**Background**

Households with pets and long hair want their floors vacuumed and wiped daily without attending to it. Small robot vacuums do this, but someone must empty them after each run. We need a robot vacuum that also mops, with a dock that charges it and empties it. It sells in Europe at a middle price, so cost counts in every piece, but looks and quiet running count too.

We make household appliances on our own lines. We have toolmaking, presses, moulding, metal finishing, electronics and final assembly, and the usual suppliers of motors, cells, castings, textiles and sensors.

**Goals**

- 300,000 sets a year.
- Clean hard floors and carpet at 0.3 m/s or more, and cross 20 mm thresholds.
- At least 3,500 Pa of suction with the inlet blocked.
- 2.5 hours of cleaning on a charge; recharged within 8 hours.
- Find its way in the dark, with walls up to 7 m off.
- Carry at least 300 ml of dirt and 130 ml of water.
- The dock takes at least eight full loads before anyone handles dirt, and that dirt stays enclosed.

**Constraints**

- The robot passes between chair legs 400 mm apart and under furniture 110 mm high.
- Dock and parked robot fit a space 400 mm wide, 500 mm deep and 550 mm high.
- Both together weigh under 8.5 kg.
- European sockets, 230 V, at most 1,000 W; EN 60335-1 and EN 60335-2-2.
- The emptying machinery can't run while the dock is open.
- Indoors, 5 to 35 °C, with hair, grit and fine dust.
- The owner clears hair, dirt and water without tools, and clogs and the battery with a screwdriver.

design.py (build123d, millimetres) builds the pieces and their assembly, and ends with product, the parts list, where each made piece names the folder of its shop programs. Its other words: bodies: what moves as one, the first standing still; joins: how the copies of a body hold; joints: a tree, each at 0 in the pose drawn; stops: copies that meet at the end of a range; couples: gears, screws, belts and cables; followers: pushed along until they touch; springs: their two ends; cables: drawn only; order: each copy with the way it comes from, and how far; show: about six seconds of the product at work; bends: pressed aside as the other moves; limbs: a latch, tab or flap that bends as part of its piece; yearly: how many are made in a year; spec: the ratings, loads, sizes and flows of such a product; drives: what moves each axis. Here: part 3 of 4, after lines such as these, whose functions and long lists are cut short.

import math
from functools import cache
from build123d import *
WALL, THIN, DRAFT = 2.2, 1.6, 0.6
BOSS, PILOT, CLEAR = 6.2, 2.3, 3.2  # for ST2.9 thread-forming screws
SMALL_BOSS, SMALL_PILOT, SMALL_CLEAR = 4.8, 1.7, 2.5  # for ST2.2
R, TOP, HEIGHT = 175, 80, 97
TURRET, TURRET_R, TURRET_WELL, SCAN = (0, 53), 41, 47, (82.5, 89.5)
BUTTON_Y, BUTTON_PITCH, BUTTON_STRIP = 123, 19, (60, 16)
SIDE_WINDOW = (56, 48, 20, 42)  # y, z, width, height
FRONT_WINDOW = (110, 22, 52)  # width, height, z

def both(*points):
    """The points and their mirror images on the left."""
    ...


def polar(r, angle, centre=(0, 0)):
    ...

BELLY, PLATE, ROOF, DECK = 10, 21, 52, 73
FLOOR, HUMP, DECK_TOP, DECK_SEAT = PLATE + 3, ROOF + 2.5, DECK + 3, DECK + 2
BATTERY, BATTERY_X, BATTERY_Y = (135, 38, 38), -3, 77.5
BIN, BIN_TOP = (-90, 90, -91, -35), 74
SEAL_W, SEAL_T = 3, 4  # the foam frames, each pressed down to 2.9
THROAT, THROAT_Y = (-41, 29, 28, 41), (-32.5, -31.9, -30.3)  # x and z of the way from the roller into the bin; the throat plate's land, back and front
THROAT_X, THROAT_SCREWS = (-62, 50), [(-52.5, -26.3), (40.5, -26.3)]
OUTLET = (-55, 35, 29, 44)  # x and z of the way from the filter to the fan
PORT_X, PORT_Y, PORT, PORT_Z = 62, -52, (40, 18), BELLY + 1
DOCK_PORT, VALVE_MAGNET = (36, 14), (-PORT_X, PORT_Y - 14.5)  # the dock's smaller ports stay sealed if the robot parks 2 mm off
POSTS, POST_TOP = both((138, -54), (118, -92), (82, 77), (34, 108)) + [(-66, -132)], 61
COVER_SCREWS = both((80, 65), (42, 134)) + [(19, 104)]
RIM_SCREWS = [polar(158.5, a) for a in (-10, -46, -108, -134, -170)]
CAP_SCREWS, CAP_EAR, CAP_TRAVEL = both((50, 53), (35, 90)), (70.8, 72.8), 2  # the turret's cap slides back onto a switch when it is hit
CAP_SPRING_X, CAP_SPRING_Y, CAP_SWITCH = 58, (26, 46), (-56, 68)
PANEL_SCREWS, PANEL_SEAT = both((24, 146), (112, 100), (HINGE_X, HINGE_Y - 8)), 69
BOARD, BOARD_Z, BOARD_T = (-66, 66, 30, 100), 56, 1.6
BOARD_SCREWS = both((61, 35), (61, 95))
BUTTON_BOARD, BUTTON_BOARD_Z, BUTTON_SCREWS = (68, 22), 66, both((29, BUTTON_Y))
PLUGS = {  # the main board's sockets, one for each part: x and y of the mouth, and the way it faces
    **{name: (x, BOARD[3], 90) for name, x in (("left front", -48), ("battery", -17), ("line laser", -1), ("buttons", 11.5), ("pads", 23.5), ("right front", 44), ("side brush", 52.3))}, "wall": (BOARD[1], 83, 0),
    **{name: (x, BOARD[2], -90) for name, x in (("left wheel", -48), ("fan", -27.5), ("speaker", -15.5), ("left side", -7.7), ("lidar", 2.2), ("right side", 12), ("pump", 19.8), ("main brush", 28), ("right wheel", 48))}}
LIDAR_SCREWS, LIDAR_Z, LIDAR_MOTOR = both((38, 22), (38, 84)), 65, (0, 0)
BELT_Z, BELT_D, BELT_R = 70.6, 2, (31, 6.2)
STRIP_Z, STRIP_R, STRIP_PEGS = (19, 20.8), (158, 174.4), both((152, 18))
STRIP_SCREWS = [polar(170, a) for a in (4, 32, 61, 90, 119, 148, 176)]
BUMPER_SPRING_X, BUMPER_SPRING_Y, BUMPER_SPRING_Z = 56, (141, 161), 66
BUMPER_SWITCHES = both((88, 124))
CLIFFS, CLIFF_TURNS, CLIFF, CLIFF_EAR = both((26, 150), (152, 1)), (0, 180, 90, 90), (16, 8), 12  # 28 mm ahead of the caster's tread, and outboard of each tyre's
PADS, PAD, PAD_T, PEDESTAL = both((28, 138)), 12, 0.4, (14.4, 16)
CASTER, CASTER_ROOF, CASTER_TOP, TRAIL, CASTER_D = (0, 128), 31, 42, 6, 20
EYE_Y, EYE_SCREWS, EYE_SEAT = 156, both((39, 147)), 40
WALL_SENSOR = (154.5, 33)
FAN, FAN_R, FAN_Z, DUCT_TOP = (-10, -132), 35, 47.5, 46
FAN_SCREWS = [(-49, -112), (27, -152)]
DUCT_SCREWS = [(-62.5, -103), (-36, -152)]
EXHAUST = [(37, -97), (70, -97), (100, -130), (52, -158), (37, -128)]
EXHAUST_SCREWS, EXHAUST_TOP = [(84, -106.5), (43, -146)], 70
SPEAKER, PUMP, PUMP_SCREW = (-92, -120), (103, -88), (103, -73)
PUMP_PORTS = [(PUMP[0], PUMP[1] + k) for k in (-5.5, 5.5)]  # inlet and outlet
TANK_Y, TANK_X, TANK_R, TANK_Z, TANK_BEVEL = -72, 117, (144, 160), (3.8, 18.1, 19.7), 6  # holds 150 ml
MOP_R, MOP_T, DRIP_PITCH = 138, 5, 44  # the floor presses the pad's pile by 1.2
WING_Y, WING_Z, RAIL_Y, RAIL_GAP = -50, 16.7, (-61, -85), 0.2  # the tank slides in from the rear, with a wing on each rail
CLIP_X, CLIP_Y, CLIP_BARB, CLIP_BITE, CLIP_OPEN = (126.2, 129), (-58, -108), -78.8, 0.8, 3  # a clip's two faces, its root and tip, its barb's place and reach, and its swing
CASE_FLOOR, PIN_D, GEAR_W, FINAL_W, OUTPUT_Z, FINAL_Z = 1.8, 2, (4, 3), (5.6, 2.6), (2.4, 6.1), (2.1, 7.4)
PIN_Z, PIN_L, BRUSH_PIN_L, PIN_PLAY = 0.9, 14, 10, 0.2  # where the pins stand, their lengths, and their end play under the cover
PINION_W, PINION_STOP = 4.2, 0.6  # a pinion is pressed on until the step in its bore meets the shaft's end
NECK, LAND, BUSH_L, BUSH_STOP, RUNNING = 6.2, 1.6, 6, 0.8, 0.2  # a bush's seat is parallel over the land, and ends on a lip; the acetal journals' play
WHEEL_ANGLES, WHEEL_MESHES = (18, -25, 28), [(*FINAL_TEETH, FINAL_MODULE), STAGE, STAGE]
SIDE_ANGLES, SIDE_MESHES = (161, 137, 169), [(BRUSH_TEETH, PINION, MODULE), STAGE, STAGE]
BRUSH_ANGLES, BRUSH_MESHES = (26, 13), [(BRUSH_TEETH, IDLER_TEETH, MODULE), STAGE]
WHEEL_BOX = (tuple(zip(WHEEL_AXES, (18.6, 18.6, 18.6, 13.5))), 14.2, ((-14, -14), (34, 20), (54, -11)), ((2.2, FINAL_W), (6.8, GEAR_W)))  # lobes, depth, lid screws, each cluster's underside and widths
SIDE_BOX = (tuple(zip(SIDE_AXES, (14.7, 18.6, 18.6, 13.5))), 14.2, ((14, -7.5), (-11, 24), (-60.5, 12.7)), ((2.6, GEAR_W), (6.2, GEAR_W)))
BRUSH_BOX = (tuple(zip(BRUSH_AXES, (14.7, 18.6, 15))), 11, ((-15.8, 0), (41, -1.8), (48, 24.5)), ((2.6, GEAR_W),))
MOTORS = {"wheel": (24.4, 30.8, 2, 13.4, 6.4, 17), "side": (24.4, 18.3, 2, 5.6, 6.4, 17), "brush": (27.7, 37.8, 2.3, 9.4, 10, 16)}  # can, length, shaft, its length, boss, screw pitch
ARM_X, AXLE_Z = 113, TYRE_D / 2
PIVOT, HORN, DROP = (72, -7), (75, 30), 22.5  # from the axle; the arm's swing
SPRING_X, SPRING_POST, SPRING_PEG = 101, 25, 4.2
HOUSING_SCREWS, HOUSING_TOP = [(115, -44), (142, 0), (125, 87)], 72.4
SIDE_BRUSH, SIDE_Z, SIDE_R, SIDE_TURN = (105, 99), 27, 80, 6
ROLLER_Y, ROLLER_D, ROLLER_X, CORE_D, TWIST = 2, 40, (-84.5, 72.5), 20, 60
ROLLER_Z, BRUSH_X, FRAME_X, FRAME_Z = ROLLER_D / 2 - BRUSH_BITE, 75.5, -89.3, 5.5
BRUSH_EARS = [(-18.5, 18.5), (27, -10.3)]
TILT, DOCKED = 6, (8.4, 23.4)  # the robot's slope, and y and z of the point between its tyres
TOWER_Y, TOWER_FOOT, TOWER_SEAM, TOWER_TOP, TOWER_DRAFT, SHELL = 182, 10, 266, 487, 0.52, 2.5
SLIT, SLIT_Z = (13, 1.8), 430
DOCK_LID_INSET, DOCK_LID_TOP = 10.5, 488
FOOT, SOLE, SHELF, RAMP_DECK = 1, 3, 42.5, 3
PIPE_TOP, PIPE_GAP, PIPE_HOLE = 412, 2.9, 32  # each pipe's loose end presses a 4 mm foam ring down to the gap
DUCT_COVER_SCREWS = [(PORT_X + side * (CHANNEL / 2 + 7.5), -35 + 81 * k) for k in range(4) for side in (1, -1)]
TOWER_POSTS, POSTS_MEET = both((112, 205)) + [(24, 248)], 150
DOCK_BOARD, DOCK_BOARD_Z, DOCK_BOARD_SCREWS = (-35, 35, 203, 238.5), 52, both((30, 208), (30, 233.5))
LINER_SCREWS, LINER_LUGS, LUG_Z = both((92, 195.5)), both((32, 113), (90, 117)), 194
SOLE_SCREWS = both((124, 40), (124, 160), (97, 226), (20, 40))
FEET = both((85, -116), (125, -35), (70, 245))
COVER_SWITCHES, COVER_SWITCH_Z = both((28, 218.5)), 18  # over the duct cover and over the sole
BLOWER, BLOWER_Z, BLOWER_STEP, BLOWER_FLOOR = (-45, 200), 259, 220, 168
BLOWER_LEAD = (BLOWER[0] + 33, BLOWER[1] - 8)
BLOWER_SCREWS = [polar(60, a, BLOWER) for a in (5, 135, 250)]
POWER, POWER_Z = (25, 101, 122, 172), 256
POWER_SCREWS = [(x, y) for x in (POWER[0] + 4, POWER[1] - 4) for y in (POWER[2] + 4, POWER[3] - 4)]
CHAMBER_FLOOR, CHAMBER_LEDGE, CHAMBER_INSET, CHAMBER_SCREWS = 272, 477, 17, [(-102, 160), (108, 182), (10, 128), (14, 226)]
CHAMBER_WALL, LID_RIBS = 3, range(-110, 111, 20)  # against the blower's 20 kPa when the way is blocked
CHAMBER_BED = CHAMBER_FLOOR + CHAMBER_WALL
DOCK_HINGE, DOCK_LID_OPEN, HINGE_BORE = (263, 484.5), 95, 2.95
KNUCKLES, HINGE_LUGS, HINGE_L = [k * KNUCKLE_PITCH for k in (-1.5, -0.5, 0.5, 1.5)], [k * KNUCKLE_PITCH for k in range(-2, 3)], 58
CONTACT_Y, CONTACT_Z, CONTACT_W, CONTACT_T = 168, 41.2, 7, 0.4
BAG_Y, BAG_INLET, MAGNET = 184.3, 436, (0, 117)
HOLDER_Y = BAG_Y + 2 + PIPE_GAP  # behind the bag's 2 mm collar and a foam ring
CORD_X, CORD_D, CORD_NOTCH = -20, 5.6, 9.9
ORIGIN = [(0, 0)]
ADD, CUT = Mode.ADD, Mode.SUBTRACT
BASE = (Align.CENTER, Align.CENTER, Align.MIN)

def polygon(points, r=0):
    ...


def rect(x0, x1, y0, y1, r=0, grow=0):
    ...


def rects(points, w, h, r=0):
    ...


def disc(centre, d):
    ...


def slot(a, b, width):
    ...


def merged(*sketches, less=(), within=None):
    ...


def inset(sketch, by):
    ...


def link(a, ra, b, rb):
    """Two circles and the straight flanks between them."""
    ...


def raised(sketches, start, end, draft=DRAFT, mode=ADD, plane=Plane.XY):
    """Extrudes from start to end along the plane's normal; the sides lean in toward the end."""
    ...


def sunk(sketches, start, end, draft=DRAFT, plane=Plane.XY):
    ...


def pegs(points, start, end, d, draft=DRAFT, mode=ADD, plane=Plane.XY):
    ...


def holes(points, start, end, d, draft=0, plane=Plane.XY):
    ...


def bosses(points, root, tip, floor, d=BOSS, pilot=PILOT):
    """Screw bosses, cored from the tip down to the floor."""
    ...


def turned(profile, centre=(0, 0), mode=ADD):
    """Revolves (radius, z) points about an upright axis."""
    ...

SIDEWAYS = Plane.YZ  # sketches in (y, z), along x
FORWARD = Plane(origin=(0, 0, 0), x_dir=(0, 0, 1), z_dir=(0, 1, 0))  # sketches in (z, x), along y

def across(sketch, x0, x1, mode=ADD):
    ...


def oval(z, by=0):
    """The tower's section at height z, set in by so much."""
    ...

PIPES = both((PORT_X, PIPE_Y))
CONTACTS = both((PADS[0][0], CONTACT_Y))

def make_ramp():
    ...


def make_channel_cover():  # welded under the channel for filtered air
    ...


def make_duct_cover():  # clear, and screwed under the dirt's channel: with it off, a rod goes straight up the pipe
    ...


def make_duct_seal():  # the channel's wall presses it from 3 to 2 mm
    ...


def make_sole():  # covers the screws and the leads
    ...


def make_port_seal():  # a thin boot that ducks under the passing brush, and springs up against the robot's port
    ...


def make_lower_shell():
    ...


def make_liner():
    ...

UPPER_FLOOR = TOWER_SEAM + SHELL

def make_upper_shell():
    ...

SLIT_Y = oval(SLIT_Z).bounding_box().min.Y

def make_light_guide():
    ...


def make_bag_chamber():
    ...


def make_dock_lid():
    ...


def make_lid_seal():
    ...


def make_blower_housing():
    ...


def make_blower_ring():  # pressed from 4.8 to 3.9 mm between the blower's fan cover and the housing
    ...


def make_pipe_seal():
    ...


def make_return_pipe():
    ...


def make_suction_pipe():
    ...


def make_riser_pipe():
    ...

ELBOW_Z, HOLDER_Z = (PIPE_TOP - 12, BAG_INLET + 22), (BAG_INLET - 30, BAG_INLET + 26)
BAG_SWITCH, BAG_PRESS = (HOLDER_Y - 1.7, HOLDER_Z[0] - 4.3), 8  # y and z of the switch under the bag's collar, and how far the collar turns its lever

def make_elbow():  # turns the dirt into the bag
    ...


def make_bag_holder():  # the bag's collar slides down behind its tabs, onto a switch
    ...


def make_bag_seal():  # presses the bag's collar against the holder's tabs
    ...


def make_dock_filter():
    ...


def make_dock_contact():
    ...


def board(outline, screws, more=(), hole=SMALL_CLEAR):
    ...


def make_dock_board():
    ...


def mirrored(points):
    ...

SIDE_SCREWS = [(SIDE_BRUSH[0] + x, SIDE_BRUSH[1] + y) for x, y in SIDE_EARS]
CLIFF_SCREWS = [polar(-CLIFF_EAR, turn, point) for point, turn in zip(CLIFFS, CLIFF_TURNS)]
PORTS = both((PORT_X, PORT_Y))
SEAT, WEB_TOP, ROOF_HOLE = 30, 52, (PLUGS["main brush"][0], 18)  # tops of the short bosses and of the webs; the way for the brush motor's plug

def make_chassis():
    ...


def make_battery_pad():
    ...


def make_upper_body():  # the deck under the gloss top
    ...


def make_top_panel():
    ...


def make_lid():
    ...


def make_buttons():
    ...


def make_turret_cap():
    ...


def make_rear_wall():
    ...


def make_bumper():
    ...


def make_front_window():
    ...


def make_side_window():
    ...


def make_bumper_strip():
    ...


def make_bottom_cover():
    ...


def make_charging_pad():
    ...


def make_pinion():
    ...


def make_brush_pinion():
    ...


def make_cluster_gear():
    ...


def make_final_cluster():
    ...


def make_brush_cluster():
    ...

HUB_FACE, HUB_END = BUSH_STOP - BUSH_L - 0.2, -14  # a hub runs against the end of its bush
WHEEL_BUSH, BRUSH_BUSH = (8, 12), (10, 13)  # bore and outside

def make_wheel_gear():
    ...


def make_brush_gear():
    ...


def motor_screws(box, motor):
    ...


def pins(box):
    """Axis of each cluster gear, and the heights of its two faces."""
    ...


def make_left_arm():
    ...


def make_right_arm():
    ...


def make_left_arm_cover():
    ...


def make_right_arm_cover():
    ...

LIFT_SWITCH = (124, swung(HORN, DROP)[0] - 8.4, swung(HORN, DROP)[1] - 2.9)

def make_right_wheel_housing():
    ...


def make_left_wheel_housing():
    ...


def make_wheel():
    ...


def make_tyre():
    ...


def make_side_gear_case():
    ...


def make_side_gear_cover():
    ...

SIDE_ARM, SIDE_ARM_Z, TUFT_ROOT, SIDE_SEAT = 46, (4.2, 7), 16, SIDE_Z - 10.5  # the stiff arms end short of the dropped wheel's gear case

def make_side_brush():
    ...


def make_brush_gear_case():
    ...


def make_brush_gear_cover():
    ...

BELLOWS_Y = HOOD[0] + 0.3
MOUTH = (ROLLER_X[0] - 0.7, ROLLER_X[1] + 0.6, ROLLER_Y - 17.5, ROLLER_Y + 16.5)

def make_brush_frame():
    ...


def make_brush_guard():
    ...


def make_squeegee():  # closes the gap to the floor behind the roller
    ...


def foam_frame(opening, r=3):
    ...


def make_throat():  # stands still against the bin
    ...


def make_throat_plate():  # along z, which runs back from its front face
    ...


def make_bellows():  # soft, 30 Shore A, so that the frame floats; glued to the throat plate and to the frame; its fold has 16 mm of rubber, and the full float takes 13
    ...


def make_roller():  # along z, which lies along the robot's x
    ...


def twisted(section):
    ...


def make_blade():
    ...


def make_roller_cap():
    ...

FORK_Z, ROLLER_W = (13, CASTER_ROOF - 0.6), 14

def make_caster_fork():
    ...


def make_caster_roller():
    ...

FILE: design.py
STEM_Z = (FORK_Z[1] - 7.4, CASTER_TOP + 0.1, CASTER_TOP + 2.6)  # under the head, the clip's groove, the end


def make_caster_stem():
    head, groove, end = STEM_Z
    with BuildPart() as part:
        turned([(0, head - 1.6), (3.7, head - 1.6), (4, head - 1.3), (4, head), (2.5, head), (2.5, groove), (2, groove), (2, groove + 0.75), (2.5, groove + 0.75), (2.5, end - 0.4), (2.1, end), (0, end)])
    return part.part


# ---- Air and water
FILTER_Y = (BIN[2] + 5.2, BIN[2] + 15.2)
FILTER = (OUTLET[0] - 4.8, OUTLET[1] + 4.8, FLOOR + 1.8, BIN_TOP - 5.2)  # x and z


def make_bin():
    lip = FILTER_Y[1] + 0.05
    with BuildPart() as part:
        raised(rect(*BIN, 3), BIN_TOP, FLOOR)
        fillet(part.edges().group_by(Axis.Z)[0], 2.2)  # leads it in between the seals
        sunk(rect(*BIN, 1.5, -1.8), BIN_TOP, FLOOR + 1.8)
        for x, side in ((OUTLET[0] - 5, -1), (OUTLET[1] + 5, 1)):  # guides for the filter
            raised(polygon([(x, BIN[2] + 1.5), (x + side * 2, BIN[2] + 1.5), (x + side * 2, lip + 2), (x - side * 3.5, lip + 2), (x - side * 3.5, lip), (x, lip)]), FLOOR + 1.5, FLOOR + 36)
        sunk(rects(PORTS, PORT[0] - 7, PORT[1] - 6, 3), FLOOR, FLOOR + 1.8, 0)
        sunk(rect(*THROAT[2:], *THROAT[:2], 3), BIN[3] - 3, BIN[3] + 1, 0, FORWARD)
        sunk(rect(*OUTLET[2:], *OUTLET[:2], 3), BIN[2] - 1, BIN[2] + 3, 0, FORWARD)
    return part.part


def make_bin_lid():
    with BuildPart() as part:
        raised(rect(*BIN, 3), BIN_TOP, BIN_TOP + THIN, 0)
        raised(rect(*BIN, 1.5, -3.9), BIN_TOP, BIN_TOP - 5)
        sunk(rect(*BIN, 0.5, -5.4), BIN_TOP - 5, BIN_TOP)
        face = FILTER_Y[1] - 0.4
        for x in OUTLET[:2]:  # ramped tabs press the filter's top onto its seal
            across(polygon([(face - 0.1, BIN_TOP), (face, FILTER[3] - 2), (face + 1.2, FILTER[3] - 5), (face + 2.2, FILTER[3] - 5), (face + 2.4, BIN_TOP)]), x - math.copysign(7, x), x - math.copysign(9.4, x))
        grips = rects(both((22, -56)), 26, 22, 6)
        raised(grips, BIN_TOP, BIN_TOP - 9, 8)
        sunk([inset(grip, THIN - 0.2) for grip in grips], BIN_TOP + THIN, BIN_TOP - 9 + THIN, 8)
    return part.part


def make_bin_seal():  # closed-cell foam round the lid's skirt, pressed from 3 to 2.1 mm; it also holds the lid, with about 30 N
    with BuildPart() as part:
        raised(rect(*BIN, 2.5, SEAL_W - 3.9), 0, 4, 0)
        sunk(rect(*BIN, 1.5, -3.9), 0, 4, 0)
    return part.part


def make_filter_seal():
    x0, x1, z0, z1 = FILTER
    return foam_frame((x0 + SEAL_W, x1 - SEAL_W, z0 + SEAL_W, z1 - SEAL_W), 1)


def make_outlet_seal():
    return foam_frame(OUTLET)


def leaf(w, h):
    with BuildPart() as part:
        raised(rects(ORIGIN, w, h, 3), 0, 1, 0)
    return part.part


def make_port_flap():
    return leaf(PORT[0] - 2, PORT[1] - 1)


def make_return_flap():
    return leaf(PORT[0] - 2, 30)


def make_valve_plate():  # the magnet under it pulls with 0.5 N: the flap stays shut against the robot's 4 kPa, and the dock's blower opens it
    with BuildPart() as part:
        raised(rects(ORIGIN, PORT[0] - 4, 21, 2), 0, 0.5, 0)
    return part.part


def make_inlet_flap():  # hangs 1 mm clear of the bin's floor
    return leaf(THROAT[1] - THROAT[0] + 3, THROAT[3] - THROAT[2] + 5.2)


DUCT_WALL, DUCT_Y = 2.4, BIN[2] - 2.4
DUCT = [(OUTLET[0] - 2, DUCT_Y), (OUTLET[1] + 1.8, DUCT_Y), (OUTLET[1] + 1.8, -134), (30, -158), (-10, -166), (-45, -139), (OUTLET[0] - 2, -116)]


def duct_window():
    return rect(OUTLET[2], OUTLET[3] - 0.5, OUTLET[0] + 1, OUTLET[1] - 1.2, 3)


def make_fan_duct():
    with BuildPart() as part:
        raised(polygon(DUCT), FLOOR, DUCT_TOP)
        pegs(DUCT_SCREWS, FLOOR, SEAT + 2, 11.4)
        raised([slot(point, polar(6, angle, point), 4) for point, angle in zip(DUCT_SCREWS, (0, 53))], FLOOR, FLOOR + 3, 0)
        raised(rect(OUTLET[0] - SEAL_W - 0.5, OUTLET[1] + SEAL_W + 0.5, DUCT_Y - 2.5, DUCT_Y), FLOOR, OUTLET[3] + SEAL_W + 0.2)  # flange for the seal
        sunk(inset(polygon(DUCT), DUCT_WALL), FLOOR, OUTLET[3])
        sunk(duct_window(), DUCT_Y - 3.9, DUCT_Y, 0, FORWARD)
        holes(DUCT_SCREWS, FLOOR, SEAT, 6.8, DRAFT)
        holes(DUCT_SCREWS, SEAT, SEAT + 2, CLEAR)
        holes([FAN], OUTLET[3], DUCT_TOP, 36)
        bosses(FAN_SCREWS, DUCT_TOP, FAN_Z + 7, DUCT_TOP - 0.5)
    return part.part


def make_fan_gasket():
    with BuildPart() as part:
        pegs(ORIGIN, 0, 2, 50, 0)
        holes(ORIGIN, 0, 2, 36)
    return part.part


FAN_NOSE = (-120, -100.5)


def exhaust_way(grow=0):
    """The room in the duct, its mouth toward the grille and the notch for the fan's nose."""
    (ax, ay), (bx, by) = EXHAUST[2:4]
    mouth = polygon([(ax - 7, ay + 1), (ax - 3, ay - 5), (bx + 6, by), (bx + 2.5, by + 6)])
    return [inset(polygon(EXHAUST), DUCT_WALL - grow), mouth, rect(35, 41, FAN_NOSE[0] - 0.8, FAN_NOSE[1] + 0.8)]


def make_exhaust_duct():
    with BuildPart() as part:
        raised(polygon(EXHAUST), FLOOR, EXHAUST_TOP)
        pegs(EXHAUST_SCREWS, FLOOR, SEAT + 2, 11.4)
        sunk(exhaust_way(), FLOOR, EXHAUST_TOP - DUCT_WALL)
        holes(EXHAUST_SCREWS, FLOOR, SEAT, 6.8, DRAFT)
        holes(EXHAUST_SCREWS, SEAT, SEAT + 2, CLEAR)
    return part.part


def make_exhaust_foam():
    with BuildPart() as part:
        raised(rects(ORIGIN, 54, 42, 3), 0, 3, 0)
    return part.part


def tank_body(by=0):
    (low, top, _), (small, large) = TANK_Z, TANK_R
    heel = TANK_Y - TANK_BEVEL - by * math.sqrt(2)
    with BuildPart() as body:
        turned([(0, low + by), (small - by * 0.5, low + by), (large - by * 1.3, top), (0, top)])
        raised(rect(by - TANK_X, TANK_X - by, -R, TANK_Y - by), top, low, 1, Mode.INTERSECT)
        across(polygon([(heel, low), (heel + 12, low), (heel + 12, low + 12)]), -R, R, CUT)
    return body.part


def make_tank():
    (low, top, _), (x, y) = TANK_Z, PUMP_PORTS[1]
    with BuildPart() as part:
        add(tank_body())
        add(tank_body(1.8), mode=CUT)
        raised([rect(u - 0.85, u + 0.85, -124, y - 8) for u in (-50, 0, 50)], low + 1.8, top)  # baffles
        # the pump doses in bursts into a closed channel, which fills along its length and drips through five holes
        raised(slot((x, y), (-2 * DRIP_PITCH, y), 6.4), low + 1.8, top)
        sunk(slot((x, y), (-2 * DRIP_PITCH, y), 3.4), top, low + 1.8)
        holes([(k * DRIP_PITCH, y) for k in range(-2, 3)], low, low + 1.8, 0.8)
    return part.part


FILLER, FILLER_D, PLUG_TAB = (-90, -102), 14, 16


def make_tank_lid():
    (_, low, top), (inner, outer), (root, tip) = TANK_Z, CLIP_X, CLIP_Y
    barb = outer + 0.4 + CLIP_BITE
    clip = [(inner - 5, root), (inner, root), (inner, tip), (outer, tip), (outer, CLIP_BARB), (barb, CLIP_BARB), (barb, CLIP_BARB + 1), (outer, CLIP_BARB + 5.5), (outer, WING_Y - 5), (outer - 2.5, WING_Y)]
    wing = lambda x: [(x, WING_Y), (x, tip + 8), (inner - 5, tip + 8), *clip]
    with BuildPart() as part:
        plan = merged(disc((0, 0), 2 * TANK_R[1]), within=rect(-TANK_X, TANK_X, -R, TANK_Y))
        raised(merged(plan, polygon(wing(TANK_X - 6)), polygon(mirrored(wing(TANK_X - 6)))), low, top, 0)
        raised([polygon(wing(TANK_X + 0.3)), polygon(mirrored(wing(TANK_X + 0.3)))], low, WING_Z, 0)
        raised([rect(side * (outer - 0.5), side * (outer + 2), tip, tip + 9, 0.8) for side in (1, -1)], top, WING_Z - 3, 0)  # pinched with 1.5 N each, the clips let go
        pegs(PUMP_PORTS[:1], low, TANK_Z[0] + 3, 5.8)  # dip tube
        holes(PUMP_PORTS, TANK_Z[0] + 3, top, 2.7, DRAFT)
        holes([FILLER], low, top, FILLER_D)
        sunk(link(FILLER, FILLER_D / 2 + 2.3, polar(PLUG_TAB + 7, 0, FILLER), 5.5), top - 0.7, top, 0)  # room for the plug's tab and a fingernail
    return part.part


def make_water_seal():  # a nipple on each of the pump's spigots; the tank's lid slides under it and presses it by 0.5
    face = TANK_Z[2] - 0.5
    with BuildPart() as part:
        turned([(1, face), (2.2, face), (3.05, PLATE - 0.3), (3.05, FLOOR), (1.95, FLOOR), (1.95, PLATE), (1, PLATE)])
    return part.part


def make_tank_plug():
    with BuildPart() as part:
        r = FILLER_D / 2
        turned([(0, 0), (r + 0.3, 0), (r + 0.3, -1.7), (r + 0.6, -2.3), (r - 0.6, -4.5), (r - 2, -4.5), (r - 2, -1.6), (0, -1.6)])
        raised(link((0, 0), r + 2, (PLUG_TAB, 0), 4), -0.7, 0.1, 0)
        holes(ORIGIN, -2, 0.1, 0.8)  # lets air in as the pump draws
    return part.part


def make_mop_pad():
    with BuildPart() as part:
        raised(merged(disc((0, 0), 2 * MOP_R), within=rect(-R, R, -R, TANK_Y - TANK_BEVEL)), TANK_Z[0] - MOP_T, TANK_Z[0], 0)
    return part.part


def make_main_board():
    return board(BOARD, BOARD_SCREWS, [(point, 8) for point in LIDAR_SCREWS[2:]])


def make_button_board():
    return board((-BUTTON_BOARD[0] / 2, BUTTON_BOARD[0] / 2, BUTTON_Y - BUTTON_BOARD[1] / 2, BUTTON_Y + BUTTON_BOARD[1] / 2), BUTTON_SCREWS)


def coil(outer, wire, length):
    with BuildPart() as part:
        Cylinder(outer / 2, length, align=BASE)
        Cylinder(outer / 2 - wire, length, align=BASE, mode=CUT)
    return part.part


WHEEL_SPRING, BUMPER_SPRING = (7, 0.7, HORN[0] - SPRING_POST + SPRING_PEG), (6, 0.4, BUMPER_SPRING_Y[1] - BUMPER_SPRING_Y[0])  # outside, wire, fitted length (inside the hooks)


def make_wheel_spring():
    return coil(*WHEEL_SPRING)


def make_bumper_spring():
    return coil(*BUMPER_SPRING)


# ---- Bought parts
def tapping(d, length):
    head, high = {2.2: (4.2, 1.8), 2.9: (5.5, 2.4)}[d]
    return screw([(0, -length), (0.1 * d, -length), (d / 2, 0.8 * d - length), (d / 2, 0), (head / 2, 0), (head / 2, 0.58 * high), (0.33 * head, high), (0, high)], high, d)


def screw(profile, top, d):
    with BuildPart() as part:
        turned(profile)
        sunk(merged(*rects(ORIGIN, d, d / 4), *rects(ORIGIN, d / 4, d)), top, top - 0.35 * d, 0)
    return part.part


def make_motor_screw():
    return screw([(0, -5), (0.95, -5), (1.25, -4.7), (1.25, 0), (2.5, 0), (2.5, 0.9), (1.45, 2.1), (0, 2.1)], 2.1, 2.5)


def countersunk(d, length):
    return screw([(0, -length), (0.1, -length), (d / 2, 1.2 * d - length), (d / 2, -d / 2), (d, 0), (0, 0)], 0, d)


def make_cap_screw():
    return screw([(0, -4.4), (0.22, -4.4), (1.1, -2.7), (1.1, 0), (3.5, 0), (3.5, 0.6), (2.1, 0.6), (1.4, 1.8), (0, 1.8)], 1.8, 2.2)


def make_grommet():
    with BuildPart() as part:
        turned([(2, -1.4), (4.5, -1.4), (4.5, 0.1), (3.1, 0.1), (3.1, WALL - 0.1), (4.5, WALL - 0.1), (3.5, WALL + 1.4), (2, WALL + 1.4)])
    return part.part


def sleeve(outer, length, bore=0):
    with BuildPart() as part:
        Cylinder(outer / 2, length, align=BASE)
        if bore:
            Cylinder(bore / 2, length, align=BASE, mode=CUT)
    return part.part


def make_clip():
    with BuildPart() as part:
        raised(merged(disc((0, 0), 9), less=[disc((0, 0), 4), polygon([(0, -1.6), (5, -2.2), (5, 2.2), (0, 1.6)])]), 0, 0.7, 0)
    return part.part


def motor(kind):
    """The can's front lies on z = 0; the wheel motors carry an encoder behind."""
    can, length, shaft, _, boss, pitch = MOTORS[kind]
    with BuildPart() as part:
        pegs(ORIGIN, 0, -length, can, 0)
        fillet(part.edges().group_by(Axis.Z)[0], 0.8)
        pegs(ORIGIN, 0, 1.5, boss, 0)
        if kind == "wheel":
            pegs(ORIGIN, -length, -length - 1, 18, 0)
            pegs(ORIGIN, -length, -length - 2.8, 11, 0)
        else:
            raised(rects(both((can / 3, 0)), 0.5, 2.8), -length, -length - 3, 0)
        holes(ORIGIN, 1.5, -length + 2, shaft + 0.06)
        holes(both((pitch / 2, 0)), 0, -4, 2.5)
    return part.part


def motor_shaft(kind):
    _, length, shaft, out, _, _ = MOTORS[kind]
    with BuildPart() as part:
        pegs(ORIGIN, -length + 2, out, shaft, 0)
    return part.part


LEVER_PIVOT, LEVER_LIFT = (-5.4, 5.3), 12.5


def make_switch():
    with BuildPart() as part:
        raised(rect(-6.4, 6.4, -1.5, 5, 0.4), 0, 5.8, 0)
        raised(rects([(x, -3.25) for x in (-5.08, 0, 5.08)], 0.5, 3.5), 2.3, 3.5, 0)
        holes(both((3.25, 0)), 0, 5.8, 2)
        holes([LEVER_PIVOT], 1.2, 4.6, 1.3)
    return part.part


def make_switch_lever():
    with BuildPart() as part:
        raised(merged(disc(LEVER_PIVOT, 1.2), slot(LEVER_PIVOT, polar(10.8, LEVER_LIFT, LEVER_PIVOT), 0.3)), 1.3, 4.5, 0)
    return part.part


def make_bristles():
    r = CORE_D / 2
    return twisted(polygon([(r, -1.2), (ROLLER_D / 2 - 0.2, -2), (ROLLER_D / 2 - 0.2, 2), (r, 1.2)]))


def make_tuft():
    low, high = SIDE_ARM_Z
    with BuildPart() as part:
        raised(rect(SIDE_ARM - TUFT_ROOT, SIDE_ARM + 1, -0.8, 0.8), low, high - 0.2, 0)
        for x, z, w, h in ((SIDE_ARM + 1, low + 1.3, 1.6, 2.6), (SIDE_R, 2.2, 7, 5)):
            with BuildSketch(SIDEWAYS.offset(x)):
                with Locations((0, z)):
                    RectangleRounded(w, h, 0.4 * min(w, h))
        loft()
    return part.part


def make_lidar_base():
    with BuildPart() as part:
        raised(merged(link(TURRET, 37, LIDAR_MOTOR, 15), *[slot(TURRET, point, 8) for point in LIDAR_SCREWS]), LIDAR_Z, LIDAR_Z + 3, 0)
        pegs([TURRET], LIDAR_Z + 3, 77, 25, 0)
        holes([TURRET], LIDAR_Z + 3, 77, 20)
        holes(LIDAR_SCREWS, LIDAR_Z, LIDAR_Z + 3, CLEAR)
        holes([LIDAR_MOTOR], LIDAR_Z, LIDAR_Z + 2, 24.4)
        holes([LIDAR_MOTOR], LIDAR_Z, LIDAR_Z + 3, 7)
    return part.part


def make_lidar_head():
    r, low, scan = BELT_R[0], LIDAR_Z + 3, sum(SCAN) / 2
    with BuildPart() as part:
        turned([(12.6, low), (15, low), (15, low + 0.6), (r + 1, low + 0.6), (r, BELT_Z - 1), (r, BELT_Z + 1), (34, BELT_Z + 2.2), (34, HEIGHT - 3.6), (0, HEIGHT - 3.6), (0, 77.3), (12.6, 77.3)])
        for x, w in ((-10, 14), (12, 8)):  # lens and laser
            sunk(rect(scan - 3.2, scan + 3.2, x - w / 2, x + w / 2, 2.5), -35, -26, 0, FORWARD)
    return part.part


def make_lidar_motor():
    with BuildPart() as part:
        pegs(ORIGIN, LIDAR_Z + 2, LIDAR_Z - 10.3, 24.4, 0)
        holes(ORIGIN, LIDAR_Z + 2, LIDAR_Z - 8, 2.06)
    return part.part


def make_lidar_pulley():
    r = BELT_R[1]
    with BuildPart() as part:
        turned([(0, LIDAR_Z - 8), (1, LIDAR_Z - 8), (1, BELT_Z - 1.8), (r + 1, BELT_Z - 1.8), (r, BELT_Z - 1), (r, BELT_Z + 1), (r + 1, BELT_Z + 1.8), (0, BELT_Z + 1.8)])
    return part.part

def make_lidar_belt():
    loop = lambda more: link(TURRET, BELT_R[0] + more, LIDAR_MOTOR, BELT_R[1] + more)
    with BuildPart() as part:
        raised(merged(loop(BELT_D), less=[loop(0)]), BELT_Z - BELT_D / 2, BELT_Z + BELT_D / 2, 0)
        fillet(part.edges().filter_by(Plane.XY), 0.8)
    return part.part


FAN_TOP = 66.5


def make_fan():
    volute = lambda by: merged(disc(FAN, 2 * (FAN_R - by)), rect(FAN[0], 40 + by, FAN_NOSE[0] + by, FAN_NOSE[1] - by))
    with BuildPart() as part:
        raised(volute(0), FAN_Z, FAN_TOP, 0)
        raised([slot(FAN, point, 8) for point in FAN_SCREWS], FAN_Z + 7, FAN_Z + 9, 0)
        sunk(volute(1.5), FAN_Z + 1.5, FAN_TOP - 1.5, 0)
        pegs([FAN], FAN_TOP, FAN_TOP + 1.6, 44, 0)  # its driver board and plug
        raised(rects([(FAN[0] + 14, FAN[1] + 8)], 6, 11), FAN_TOP, FAN_TOP + 4, 0)
        pegs([FAN], FAN_TOP, FAN_TOP - 6, 20, 0)
        holes([FAN], FAN_TOP - 6, FAN_TOP, 3.06)
        holes([FAN], FAN_Z, FAN_Z + 1.5, 32)
        holes(FAN_SCREWS, FAN_Z + 7, FAN_Z + 9, CLEAR)
    return part.part


def vanes(inner, outer, count, low, high):
    raised([slot(polar(inner, 360 * k / count), polar(outer, 360 * k / count + 38), 1) for k in range(count)], low, high, 0)


def make_impeller():
    with BuildPart() as part:
        pegs(ORIGIN, FAN_TOP - 8, FAN_TOP - 6.5, 58, 0)
        pegs(ORIGIN, FAN_TOP - 7, FAN_TOP, 3, 0)
        vanes(13, 28, 9, FAN_Z + 2.5, FAN_TOP - 8)
    return part.part


def make_battery():  # four pairs of 18650 cells in a sleeve
    w, d, h = BATTERY
    with BuildPart() as part:
        across(rect(-d / 2, d / 2, 0, h, 8), -w / 2, w / 2)
    return part.part


def make_battery_plug():  # the pack comes out downward on the slack of its lead, and is unplugged outside
    with BuildPart() as part:
        raised(rect(-10, 10, 0, 7, 0.5), -3, 3, 0)
    return part.part


def make_eye():  # two line lasers and an infrared camera
    z = FRONT_WINDOW[2]
    with BuildPart() as part:
        raised(rect(-34, 34, EYE_Y - 13, EYE_Y - 2, 2), EYE_SEAT, z + 9, 0)
        raised(slot(*EYE_SCREWS, 7), EYE_SEAT, EYE_SEAT + 2, 0)
        pegs([(z, x) for x in (-27, 0, 27)], EYE_Y - 2, EYE_Y, 9, 0, plane=FORWARD)
        holes(EYE_SCREWS, EYE_SEAT, EYE_SEAT + 2, CLEAR)
    return part.part


def make_wall_sensor():
    x, y = WALL_SENSOR
    with BuildPart() as part:
        raised(rect(x - 4.2, x + 1, y + 8, y + 28), FLOOR, 62, 0)
        raised(slot(WALL_SENSOR, (x - 1.2, y + 9), 6), SEAT, SEAT + 2, 0)
        pegs([(SIDE_WINDOW[0], SIDE_WINDOW[1] + k) for k in (-8, 8)], x + 1, x + 2, 8, 0, plane=SIDEWAYS)
        holes([WALL_SENSOR], SEAT, SEAT + 2, CLEAR)
    return part.part


def make_cliff_sensor():
    with BuildPart() as part:
        raised(rects(ORIGIN, *CLIFF, 2), 0, -8, 0)
        raised(slot((0, 0), (-CLIFF_EAR, 0), 6), 0, -1.5, 0)
        holes(both((3.5, 0)), -8, -7, 4)
        holes([(-CLIFF_EAR, 0)], 0, -1.5, SMALL_CLEAR)
    return part.part


def make_speaker():
    with BuildPart() as part:
        turned([(0, 0), (14, 0), (14, 5), (12.5, 5), (5, 3), (0, 4)])
    return part.part


def make_pump():
    with BuildPart() as part:
        pegs([PUMP], FLOOR, FLOOR + 16, 18, 0)
        pegs([PUMP], FLOOR + 16, FLOOR + 37, 15.5, 0)
        raised(slot(PUMP, PUMP_SCREW, 7), SEAT, SEAT + 2, 0)
        pegs(PUMP_PORTS, FLOOR, PLATE, 4, 0)
        holes(PUMP_PORTS, PLATE, FLOOR + 6, 2)
        holes([PUMP_SCREW], SEAT, SEAT + 2, CLEAR)
    return part.part


def make_filter():  # pleats in a frame
    (x0, x1, low, high), (y0, y1) = FILTER, FILTER_Y
    ridge = [(x0 + 1 + k * (x1 - x0 - 2) / 32, y0 + 1.5 + k % 2 * 7.5) for k in range(33)]
    with BuildPart() as part:
        raised(rect(x0, x1, y0, y1), low, high, 0)
        sunk(rect(low, high, x0, x1, 0, -SEAL_W), y0, y1, 0, FORWARD)
        raised(polygon(ridge + [(x, y - 0.9) for x, y in ridge[::-1]]), low + 1, high - 1, 0)
    return part.part


BLOWER_LOW = BLOWER_STEP + WALL + 5


def make_blower():
    with BuildPart() as part:
        turned([(17, BLOWER_Z), (44, BLOWER_Z), (48, BLOWER_Z - 4), (48, BLOWER_LOW), (31, BLOWER_LOW), (31, 186), (13, 180), (13, 175), (0, 175), (0, 178), (4.03, 178), (4.03, 187), (18.5, 187), (18.5, 223), (4.03, 223), (4.03, BLOWER_LOW + 12),
                (33, BLOWER_LOW + 12), (33, BLOWER_LOW + 2), (46.5, BLOWER_LOW + 2), (46.5, BLOWER_Z - 4.5), (43.5, BLOWER_Z - 1.5), (17, BLOWER_Z - 1.5)])
        holes([polar(36.5, 30 * k) for k in range(12)], BLOWER_LOW, BLOWER_LOW + 2, 6.5)
    return part.part


def make_blower_rotor():
    with BuildPart() as part:
        pegs(ORIGIN, 178, BLOWER_LOW + 16, 8, 0)
        pegs(ORIGIN, 188, 222, 36, 0)  # armature
        pegs(ORIGIN, BLOWER_LOW + 14, BLOWER_LOW + 15.5, 84, 0)
        vanes(16, 41, 9, BLOWER_LOW + 15.5, BLOWER_Z - 4)
    return part.part


def make_blower_gasket():
    return sleeve(88, 9.5, 70)


POWER_SOCKETS, POWER_EDGE = {"cord": 42, "blower": 58, "supply": 80}, (POWER[3] + 3, POWER_Z - 10)


def make_power_module():  # in a closed, flame-retardant case with three keyed sockets
    with BuildPart() as part:
        raised(rect(*POWER, 1), POWER_Z, POWER_Z - BOARD_T, 0)
        raised(merged(rect(*POWER, 1), less=rects(POWER_SCREWS, 10, 10, 2)), POWER_Z, POWER_Z - 22, 0)
        sockets = [(POWER_EDGE[1], x) for x in POWER_SOCKETS.values()]
        raised(rects(sockets, 9, 12, 1), POWER[3], POWER_EDGE[0] + 3, 0, plane=FORWARD)
        sunk(rects(sockets, 7, 10), POWER_EDGE[0], POWER_EDGE[0] + 3, 0, FORWARD)
        holes(POWER_SCREWS, POWER_Z, POWER_Z - BOARD_T, CLEAR)
    return part.part


BAG_Z = (CHAMBER_BED + 10, 474)


def make_bag():  # 4 litres, with a card collar
    plan = lambda by: merged(oval(BAG_Z[0], CHAMBER_INSET + CHAMBER_WALL + 1.5 + by), less=[rect(PORT_X - 35 - by, 200, BAG_Y - 3 - by, 300)])
    with BuildPart() as part:
        raised(plan(0), *BAG_Z, 0)
        sunk(plan(0.8), BAG_Z[0] + 0.8, BAG_Z[1] - 0.8, 0)
        low, high = HOLDER_Z[0] + 2, BAG_Z[1] - 4  # the collar's lower edge is bevelled, to ride onto the seal
        across(polygon([(BAG_Y, low), (BAG_Y + 0.6, low), (BAG_Y + 2, low + 3), (BAG_Y + 2, high), (BAG_Y, high)]), PORT_X - 30, PORT_X + 30)
        pegs([(BAG_INLET, PORT_X)], BAG_Y - 3.5, BAG_Y + 1, 46, 0, plane=FORWARD)
        holes([(BAG_INLET, PORT_X)], BAG_Y - 5, BAG_Y + 2, 36, plane=FORWARD)
    return part.part


HALL = (oval(CHAMBER_LEDGE - 8, CHAMBER_INSET).bounding_box().min.Y, CHAMBER_LEDGE - 8)


def make_hall_switch():
    with BuildPart() as part:
        raised(rect(-5, 5, -6, 6), 0, -2.4, 0, plane=FORWARD)
    return part.part


def make_lamp():
    with BuildPart() as part:
        raised(rect(-4, 4, -7, 7), 0, 2.6, 0, plane=FORWARD)
    return part.part


CORD_Y, CORD_Z = 266.5, 6.1


def make_cord_grip():  # moulded on the cord
    with BuildPart() as part:
        raised(rect(SOLE + 0.05, CORD_NOTCH - 0.05, -3.95, 3.95), -3.7, 1, 0, plane=FORWARD)
        raised([rect(SOLE + 0.05, 12, -7, 7)], -6, -3.7, 0, plane=FORWARD)
        pegs([(CORD_Z, 0)], 0, 16, 7.4, 2, plane=FORWARD)
        holes([(CORD_Z, 0)], -6, 16, CORD_D, plane=FORWARD)
    return part.part


def make_plug():  # CEE 7/17
    with BuildPart() as part:
        turned([(0, 0), (5, 0), (8, 16), (18.3, 24), (18.3, 42), (0, 42)])
        pegs(both((9.5, 0)), 42, 61, 4.8, 0)
    return part.part


# ---- Places
ROBOT = Location((0, *DOCKED), (TILT, 0, 0))
FLIP = Rot(180, 0, 0)
LEFT = ROBOT * Plane((-ARM_X, 0, AXLE_Z), (0, 1, 0), (1, 0, 0)).location
RIGHT = ROBOT * Plane((ARM_X, 0, AXLE_Z), (0, 1, 0), (-1, 0, 0)).location
SIDE = ROBOT * Pos(*SIDE_BRUSH, SIDE_Z)
ROLL = ROBOT * Plane((0, ROLLER_Y, ROLLER_Z), (0, 1, 0), (1, 0, 0)).location
BRUSH = ROLL * Pos(0, 0, BRUSH_X)
SWIVEL = ROBOT * Pos(*CASTER)
OUTLET_VALVE, RETURN_VALVE = ROBOT * Pos(*PORTS[0], FLOOR - 1), ROBOT * Pos(-PORT_X, PORT_Y - 2.5, FLOOR + 1.8)
INLET = ROBOT * Location((sum(THROAT[:2]) / 2, BIN[3] - 2.22, sum(THROAT[2:]) / 2 + 1.4), (90 - DRAFT, 0, 0))
ALONG_X, ALONG_Y = SIDEWAYS.location, FORWARD.location
PLUG = (-70, 345, 18.3)
BATTERY_PLUG = (PLUGS["battery"][0], BATTERY_Y + BATTERY[1] / 2, 36)


def upright(y, frame=ROBOT):
    """For a sheet that stands across the robot, with its front face at y."""
    return frame * Plane((0, y, 0), (1, 0, 0), (0, -1, 0)).location


LEANING = ROBOT * Pos(0, FILTER_Y[0], FILTER[2]) * Rot(DRAFT, 0, 0) * Pos(0, -FILTER_Y[0], -FILTER[2])  # parallel to the bin's rear wall


class Gearbox:
    """Where the gears, pins, motor and screws of a gearbox lie. hand = -1 is its mirror image; a motor "on top" stands on the cover."""

    def __init__(self, frame, box, angles, meshes, kind, hand=1, on_top=False):
        put = lambda point, z=0, turn=0: frame * Location((point[0], hand * point[1], z), (0, 0, hand * turn))
        phases = [0]
        for angle, (driven, driver, _) in zip(angles, meshes):
            phases.append(angle + 180 + 180 / driver - (phases[-1] - angle) * driven / driver)
        axis, depth = box[0][-1][0], box[1]
        self.frame, self.meshes = frame, meshes
        self.bush = frame * Pos(0, 0, BUSH_STOP - BUSH_L)
        self.clusters = [put(point, z, phase) for (point, z, _), phase in zip(pins(box), phases[1:])]
        self.pins = [put(point, PIN_Z) for point, *_ in pins(box)]
        reach = MOTORS[kind][3] + PINION_STOP - PINION_W
        self.mesh = put(axis, depth + CASE_FLOOR - reach if on_top else reach, phases[-1])
        self.pinion = self.mesh * FLIP if on_top else self.mesh
        self.motor = put(axis, depth + CASE_FLOOR, angles[-1] + 90) * FLIP if on_top else put(axis, 0, angles[-1] + 90)
        self.motor_screws = [put(point, depth) * FLIP if on_top else put(point, CASE_FLOOR) for point in motor_screws(box, kind)]
        self.screws = [put(point, depth + CASE_FLOOR) for point in box[2]]


BOXES = {"left": Gearbox(LEFT, WHEEL_BOX, WHEEL_ANGLES, WHEEL_MESHES, "wheel"), "right": Gearbox(RIGHT, WHEEL_BOX, WHEEL_ANGLES, WHEEL_MESHES, "wheel", -1),
         "side": Gearbox(SIDE, SIDE_BOX, SIDE_ANGLES, SIDE_MESHES, "side", on_top=True), "brush": Gearbox(BRUSH, BRUSH_BOX, BRUSH_ANGLES, BRUSH_MESHES, "brush")}
WHEELS, HANDS = [BOXES["left"], BOXES["right"]], (("left", -1), ("right", 1))
LONG_BOXES = [*WHEELS, BOXES["side"]]
SWITCHES = [ROBOT * Pos(side * LIFT_SWITCH[0], *LIFT_SWITCH[1:]) for _, side in HANDS] + [ROBOT * Pos(x, y, DECK - 5.8) for x, y in [*BUMPER_SWITCHES, CAP_SWITCH]]
SWITCHES += [upright(BAG_SWITCH[0], Location()) * Pos(PORT_X, BAG_SWITCH[1]), *[Pos(*point, COVER_SWITCH_Z) for point in COVER_SWITCHES]]
LEVERS = SWITCHES[:-3] + [place * Pos(*LEVER_PIVOT) * Rot(0, 0, -BAG_PRESS) * Pos(*LEVER_PIVOT).inverse() for place in SWITCHES[-3:]]  # the bag and the dock's two lower covers hold the last three down
SPRING_SEATS = [(x, y, z) for (x, y), z in zip(both((BUMPER_SPRING_X, BUMPER_SPRING_Y[0]), (CAP_SPRING_X, CAP_SPRING_Y[0])), [BUMPER_SPRING_Z] * 2 + [sum(CAP_EAR) / 2] * 2)]


def down(points, z, frame=ROBOT):
    """Screws that go in from above, with their heads on z."""
    return [frame * Pos(x, y, z) for x, y in points]


def up(points, z, frame=ROBOT):
    return [place * FLIP for place in down(points, z, frame)]


DOCK = Location()
SCREWS = {  # piece: {what it fastens: places}
    "Screw": {"left wheel": up(ORIGIN, HUB_END - 2, LEFT), "right wheel": up(ORIGIN, HUB_END - 2, RIGHT), "left module": up(mirrored(HOUSING_SCREWS), PLATE), "right module": up(HOUSING_SCREWS, PLATE),
              "fan duct": down(DUCT_SCREWS, SEAT + 2), "floor": down(EXHAUST_SCREWS + [PUMP_SCREW, WALL_SENSOR], SEAT + 2), "fan": down(FAN_SCREWS, FAN_Z + 9), "eye": down(EYE_SCREWS, EYE_SEAT + 2),
              "lidar": down(LIDAR_SCREWS, LIDAR_Z + 3), "rim": down(RIM_SCREWS, DECK_SEAT), "throat": up(THROAT_SCREWS, ROOF - 2), "panel": up(PANEL_SCREWS, PANEL_SEAT - 2), "top": up(POSTS, POST_TOP - 2), "cover": up(COVER_SCREWS, PLATE - 2),
              "dock board": down(DOCK_BOARD_SCREWS, DOCK_BOARD_Z + BOARD_T, DOCK), "liner": up(LINER_SCREWS, SHELF - SHELL, DOCK), "tower": up(TOWER_POSTS, POSTS_MEET - 2, DOCK),
              "blower": down(BLOWER_SCREWS, UPPER_FLOOR, DOCK), "power": up(POWER_SCREWS, POWER_Z - BOARD_T, DOCK), "chamber": up(CHAMBER_SCREWS, TOWER_SEAM, DOCK),
              "ceiling": down(LINER_LUGS, LUG_Z + SHELL, DOCK), "contacts": down(CONTACTS, CONTACT_Z + CONTACT_T, DOCK)},
    "Small screw": {**{f"{name} gearbox": box.screws for name, box in BOXES.items()}, "brush drive": down(BRUSH_EARS, CASE_FLOOR, BRUSH), "cliffs": down(CLIFF_SCREWS, SEAT),
                    "side drive": down(SIDE_SCREWS, SIDE_Z + CASE_FLOOR), "main board": down(BOARD_SCREWS, BOARD_Z + BOARD_T), "button board": up(BUTTON_SCREWS, BUTTON_BOARD_Z)},
    "Strip screw": {"strip": up(STRIP_SCREWS, STRIP_Z[0])},
    "Cap screw": {"turret": up(CAP_SCREWS, CAP_EAR[0])},
    "Motor screw": {f"{name} motor": box.motor_screws for name, box in BOXES.items()},
    "Brush screw": {"side brush": up([SIDE_BRUSH], SIDE_SEAT)},
    "Sole screw": {"sole": up(SOLE_SCREWS, FOOT, DOCK), "duct cover": up(DUCT_COVER_SCREWS, FOOT, DOCK)},
}


def each(piece, places):
    return [place * piece for place in places]


def screws(name, piece):
    return each(piece, [place for places in SCREWS[name].values() for place in places])


if __name__ == "__main__":
    assembly = Compound(children=[
        Location() * make_ramp(),  # Ramp-1
        Pos(-PORT_X, 0) * make_channel_cover(),  # Channel cover-1
        Location() * make_duct_cover(),  # Duct cover-1
        Pos(0, 0, SOLE) * make_duct_seal(),  # Duct seal-1
        Location() * make_sole(),  # Sole-1
        *each(sleeve(12, FOOT), [Pos(x, y) for x, y in FEET]),  # Foot
        *each(make_port_seal(), down(PORTS, 0)),  # Port seal
        *each(make_dock_contact(), down(CONTACTS, CONTACT_Z, DOCK)),  # Dock contact
        Pos(0, 0, DOCK_BOARD_Z) * make_dock_board(),  # Dock board-1
        Location() * make_lower_shell(),  # Lower shell-1
        Location() * make_liner(),  # Liner-1
        Location() * make_upper_shell(),  # Upper shell-1
        Pos(0, SLIT_Y, SLIT_Z) * make_light_guide(),  # Light guide-1
        Pos(0, SLIT_Y + SHELL + 1.7, SLIT_Z) * make_lamp(),  # Lamp-1
        Location((0, *HALL), (TOWER_DRAFT, 0, 0)) * make_hall_switch(),  # Lid switch-1
        Pos(*MAGNET, DOCK_LID_TOP - WALL - 3) * sleeve(8, 3),  # Lid magnet-1
        ROBOT * Pos(*VALVE_MAGNET, FLOOR - 3.1) * sleeve(6, 3),  # Magnet-1
        *each(make_pipe_seal(), [Pos(*PIPES[0], SHELF), Pos(*PIPES[1], BLOWER_FLOOR - PIPE_GAP)]),  # Pipe seal
        Pos(*PIPES[0], SHELF + PIPE_GAP) * make_suction_pipe(),  # Suction pipe-1
        Pos(*PIPES[1], SHELF) * make_return_pipe(),  # Return pipe-1
        Pos(*PIPES[0], CHAMBER_BED) * make_riser_pipe(),  # Riser pipe-1
        Location() * make_blower_housing(),  # Blower housing-1
        Pos(*BLOWER_LEAD, BLOWER_FLOOR) * make_grommet(),  # Grommet-1
        Pos(*BLOWER, BLOWER_STEP + WALL) * make_blower_ring(),  # Blower ring-1
        Pos(*BLOWER) * make_blower(),  # Blower-1
        Pos(*BLOWER) * make_blower_rotor(),  # Blower rotor-1
        Pos(*BLOWER, BLOWER_Z) * make_blower_gasket(),  # Blower gasket-1
        Location() * make_power_module(),  # Power module-1
        Location() * make_bag_chamber(),  # Bag chamber-1
        Pos(*BLOWER, CHAMBER_BED) * make_dock_filter(),  # Dock filter-1
        Location() * make_elbow(),  # Elbow-1
        Location() * make_bag_holder(),  # Bag holder-1
        Pos(PORT_X, HOLDER_Y - 4, BAG_INLET) * ALONG_Y * make_bag_seal(),  # Bag seal-1
        Location() * make_bag(),  # Bag-1
        Pos(0, 0, CHAMBER_LEDGE) * make_lid_seal(),  # Lid seal-1
        Location() * make_dock_lid(),  # Dock lid-1
        Pos(-HINGE_L / 2, *DOCK_HINGE) * ALONG_X * sleeve(3, HINGE_L),  # Hinge pin-1
        Pos(CORD_X, CORD_Y) * make_cord_grip(),  # Cord grip-1
        Location(PLUG, (-90, 0, 0)) * make_plug(),  # Plug-1
        ROBOT * make_chassis(),  # Chassis-1
        ROBOT * make_upper_body(),  # Upper body-1
        ROBOT * make_rear_wall(),  # Rear wall-1
        ROBOT * make_top_panel(),  # Top panel-1
        ROBOT * make_lid(),  # Lid-1
        ROBOT * make_buttons(),  # Buttons-1
        ROBOT * make_turret_cap(),  # Turret cap-1
        ROBOT * make_bumper(),  # Bumper-1
        ROBOT * make_front_window(),  # Front window-1
        ROBOT * make_side_window(),  # Side window-1
        ROBOT * make_bumper_strip(),  # Bumper strip-1
        *each(make_bumper_spring(), [ROBOT * Pos(*seat) * ALONG_Y for seat in SPRING_SEATS]),  # Bumper spring
        ROBOT * make_bottom_cover(),  # Bottom cover-1
        *each(make_charging_pad(), down(PADS, BELLY)),  # Charging pad
        ROBOT * make_left_wheel_housing(),  # Left wheel housing-1
        ROBOT * make_right_wheel_housing(),  # Right wheel housing-1
        LEFT * make_left_arm(),  # Left arm-1
        RIGHT * make_right_arm(),  # Right arm-1
        LEFT * make_left_arm_cover(),  # Left arm cover-1
        RIGHT * make_right_arm_cover(),  # Right arm cover-1
        *each(sleeve(4, 45), [ROBOT * Pos(side * 114.8 - 22.5, PIVOT[0], PIVOT[1] + AXLE_Z) * ALONG_X for _, side in HANDS]),  # Pivot pin
        *each(make_wheel_spring(), [ROBOT * Pos(side * SPRING_X, SPRING_POST - SPRING_PEG / 2, AXLE_Z + HORN[1]) * ALONG_Y for _, side in HANDS]),  # Wheel spring
        *each(motor("wheel"), [box.motor for box in WHEELS]),  # Wheel motor
        *each(motor_shaft("wheel"), [box.motor for box in WHEELS]),  # Wheel motor shaft
        *each(make_pinion(), [box.pinion for box in LONG_BOXES]),  # Pinion
        *each(make_cluster_gear(), [*[box.clusters[1] for box in WHEELS], *BOXES["side"].clusters]),  # Cluster gear
        *each(make_final_cluster(), [box.clusters[0] for box in WHEELS]),  # Final cluster
        *each(sleeve(PIN_D, PIN_L), [place for box in LONG_BOXES for place in box.pins]),  # Gear pin
        *each(make_wheel_gear(), [LEFT, RIGHT]),  # Wheel gear
        *each(sleeve(WHEEL_BUSH[1], BUSH_L, WHEEL_BUSH[0]), [box.bush for box in WHEELS]),  # Wheel bush
        *each(make_wheel(), [LEFT, RIGHT]),  # Wheel
        *each(make_tyre(), [LEFT, RIGHT]),  # Tyre
        *each(make_switch(), SWITCHES),  # Switch
        *each(make_switch_lever(), LEVERS),  # Switch lever
        SIDE * make_side_gear_case(),  # Side gear case-1
        SIDE * make_side_gear_cover(),  # Side gear cover-1
        BOXES["side"].motor * motor("side"),  # Side motor-1
        BOXES["side"].motor * motor_shaft("side"),  # Side motor shaft-1
        *each(make_brush_gear(), [SIDE, BRUSH]),  # Brush gear
        *each(sleeve(BRUSH_BUSH[1], BUSH_L, BRUSH_BUSH[0]), [BOXES["side"].bush, BOXES["brush"].bush]),  # Brush bush
        ROBOT * Location((*SIDE_BRUSH, 0), (0, 0, SIDE_TURN)) * make_side_brush(),  # Side brush-1
        *each(make_tuft(), [ROBOT * Location((*SIDE_BRUSH, 0), (0, 0, SIDE_TURN + angle)) for angle in (0, 120, 240)]),  # Tuft
        ROBOT * make_brush_frame(),  # Brush frame-1
        ROBOT * make_brush_guard(),  # Brush guard-1
        upright(MOUTH[2] + 1) * make_squeegee(),  # Squeegee-1
        upright(BELLOWS_Y) * make_bellows(),  # Bellows-1
        upright(THROAT_Y[2]) * make_throat_plate(),  # Throat plate-1
        upright(THROAT_Y[0]) * make_throat(),  # Throat-1
        BRUSH * make_brush_gear_case(),  # Brush gear case-1
        BRUSH * make_brush_gear_cover(),  # Brush gear cover-1
        BOXES["brush"].motor * motor("brush"),  # Brush motor-1
        BOXES["brush"].motor * motor_shaft("brush"),  # Brush motor shaft-1
        BOXES["brush"].pinion * make_brush_pinion(),  # Brush pinion-1
        BOXES["brush"].clusters[0] * make_brush_cluster(),  # Brush cluster-1
        BOXES["brush"].pins[0] * sleeve(PIN_D, BRUSH_PIN_L),  # Brush gear pin-1
        ROLL * Rot(0, 0, 45) * make_roller(),  # Roller-1
        *each(make_blade(), [ROLL * Rot(0, 0, angle) for angle in (0, 120, 240)]),  # Blade
        *each(make_bristles(), [ROLL * Rot(0, 0, angle) for angle in (60, 180, 300)]),  # Bristles
        ROLL * Pos(0, 0, ROLLER_X[0]) * sleeve(16, 5, 10.7),  # Bearing outer ring-1
        ROLL * Pos(0, 0, ROLLER_X[0]) * sleeve(10.6, 5, 8),  # Bearing inner ring-1
        ROLL * make_roller_cap(),  # Roller cap-1
        SWIVEL * make_caster_fork(),  # Caster fork-1
        SWIVEL * make_caster_stem(),  # Caster stem-1
        SWIVEL * Pos(0, 0, STEM_Z[1]) * make_clip(),  # Clip-1
        SWIVEL * Pos(0, -TRAIL, CASTER_D / 2) * ALONG_X * make_caster_roller(),  # Caster roller-1
        SWIVEL * Pos(-10, -TRAIL, CASTER_D / 2) * ALONG_X * sleeve(3, 20),  # Caster axle-1
        ROBOT * make_bin(),  # Bin-1
        ROBOT * make_bin_lid(),  # Bin lid-1
        ROBOT * Pos(0, 0, BIN_TOP - 4) * make_bin_seal(),  # Bin seal-1
        LEANING * make_filter(),  # Filter-1
        upright(FILTER_Y[0], LEANING) * make_filter_seal(),  # Filter seal-1
        OUTLET_VALVE * make_port_flap(),  # Port flap-1
        RETURN_VALVE * make_return_flap(),  # Return flap-1
        RETURN_VALVE * Pos(0, -4.5, 1) * make_valve_plate(),  # Valve plate-1
        INLET * make_inlet_flap(),  # Inlet flap-1
        ROBOT * make_fan_duct(),  # Fan duct-1
        upright(DUCT_Y + SEAL_T, LEANING) * make_outlet_seal(),  # Outlet seal-1
        ROBOT * Pos(*FAN, DUCT_TOP) * make_fan_gasket(),  # Fan gasket-1
        ROBOT * make_fan(),  # Fan-1
        ROBOT * Pos(*FAN) * make_impeller(),  # Impeller-1
        ROBOT * make_exhaust_duct(),  # Exhaust duct-1
        ROBOT * Plane((76, -144, 48.5), (48, 28, 0), (28, -48, 0)).location * Pos(0, 0, -0.3) * make_exhaust_foam(),  # Exhaust foam-1
        ROBOT * make_tank(),  # Tank-1
        ROBOT * make_tank_lid(),  # Tank lid-1
        ROBOT * Pos(*FILLER, TANK_Z[2]) * make_tank_plug(),  # Tank plug-1
        ROBOT * make_mop_pad(),  # Mop pad-1
        ROBOT * make_pump(),  # Pump-1
        *each(make_water_seal(), down(PUMP_PORTS, 0)),  # Water seal
        ROBOT * Pos(BATTERY_X, BATTERY_Y, BELLY + 2) * make_battery(),  # Battery-1
        ROBOT * Pos(*BATTERY_PLUG) * make_battery_plug(),  # Battery plug-1
        ROBOT * Pos(BATTERY_X, BATTERY_Y, ROOF - 3) * make_battery_pad(),  # Battery pad-1
        ROBOT * Pos(0, 0, BOARD_Z) * make_main_board(),  # Main board-1
        ROBOT * Pos(0, 0, BUTTON_BOARD_Z) * make_button_board(),  # Button board-1
        ROBOT * make_lidar_base(),  # Lidar base-1
        ROBOT * Location((*TURRET, 0), (0, 0, 15)) * make_lidar_head(),  # Lidar head-1
        ROBOT * Pos(*LIDAR_MOTOR) * make_lidar_motor(),  # Lidar motor-1
        ROBOT * Pos(*LIDAR_MOTOR) * make_lidar_pulley(),  # Lidar pulley-1
        ROBOT * make_lidar_belt(),  # Lidar belt-1
        ROBOT * make_eye(),  # Line laser module-1
        ROBOT * make_wall_sensor(),  # Wall sensor-1
        *each(make_cliff_sensor(), [place * Rot(0, 0, turn) for place, turn in zip(down(CLIFFS, SEAT), CLIFF_TURNS)]),  # Cliff sensor
        ROBOT * Pos(*SPEAKER, FLOOR) * make_speaker(),  # Speaker-1
        *screws("Screw", tapping(2.9, 9.5)),  # Screw
        *screws("Small screw", tapping(2.2, 6.5)),  # Small screw
        *screws("Motor screw", make_motor_screw()),  # Motor screw
        *screws("Brush screw", tapping(2.2, 16)),  # Brush screw
        *screws("Strip screw", countersunk(2.2, 8)),  # Strip screw
        *screws("Cap screw", make_cap_screw()),  # Cap screw
        *screws("Sole screw", countersunk(3, 12)),  # Sole screw
    ])


# ---- Product
def spot(place, *point):
    return [round(v, 3) for v in (place * Pos(*(point or (0, 0, 0)))).position]


def way(place, *direction):
    return [round(v, 6) for v in (place * Pos(*direction)).position - place.position]


def copies(name, *numbers):
    return [f"{name}-{n}" for n in numbers]


def one(*names):
    return [name if name[-1].isdigit() or name[0] == "@" else f"{name}-1" for name in names]


def fastening(what):
    """Names and places of the screws that fasten it."""
    for name, sets in SCREWS.items():
        first = 1
        for key, places in sets.items():
            if key == what:
                return copies(name, *range(first, first + len(places))), places
            first += len(places)


def held(*whats):
    return [name for what in whats for name in fastening(what)[0]]


def put(names, direction=None, travel=0, **more):
    return {"put": one(*names.split(", ")), **({"from": direction, "travel": travel} if direction else {}), **more}

def drive_in(what):
    names, places = fastening(what)
    return {"put": names, "from": way(places[0], 0, 0, 1), "travel": 14}


def group(name, *steps):
    return {"group": name, "steps": list(steps)}


UP, DOWN, AHEAD, BACK, OUT = (way(ROBOT, *d) for d in ((0, 0, 1), (0, 0, -1), (0, 1, 0), (0, -1, 0), (1, 0, 0)))
ABOVE, BELOW = [0, 0, 1], [0, 0, -1]
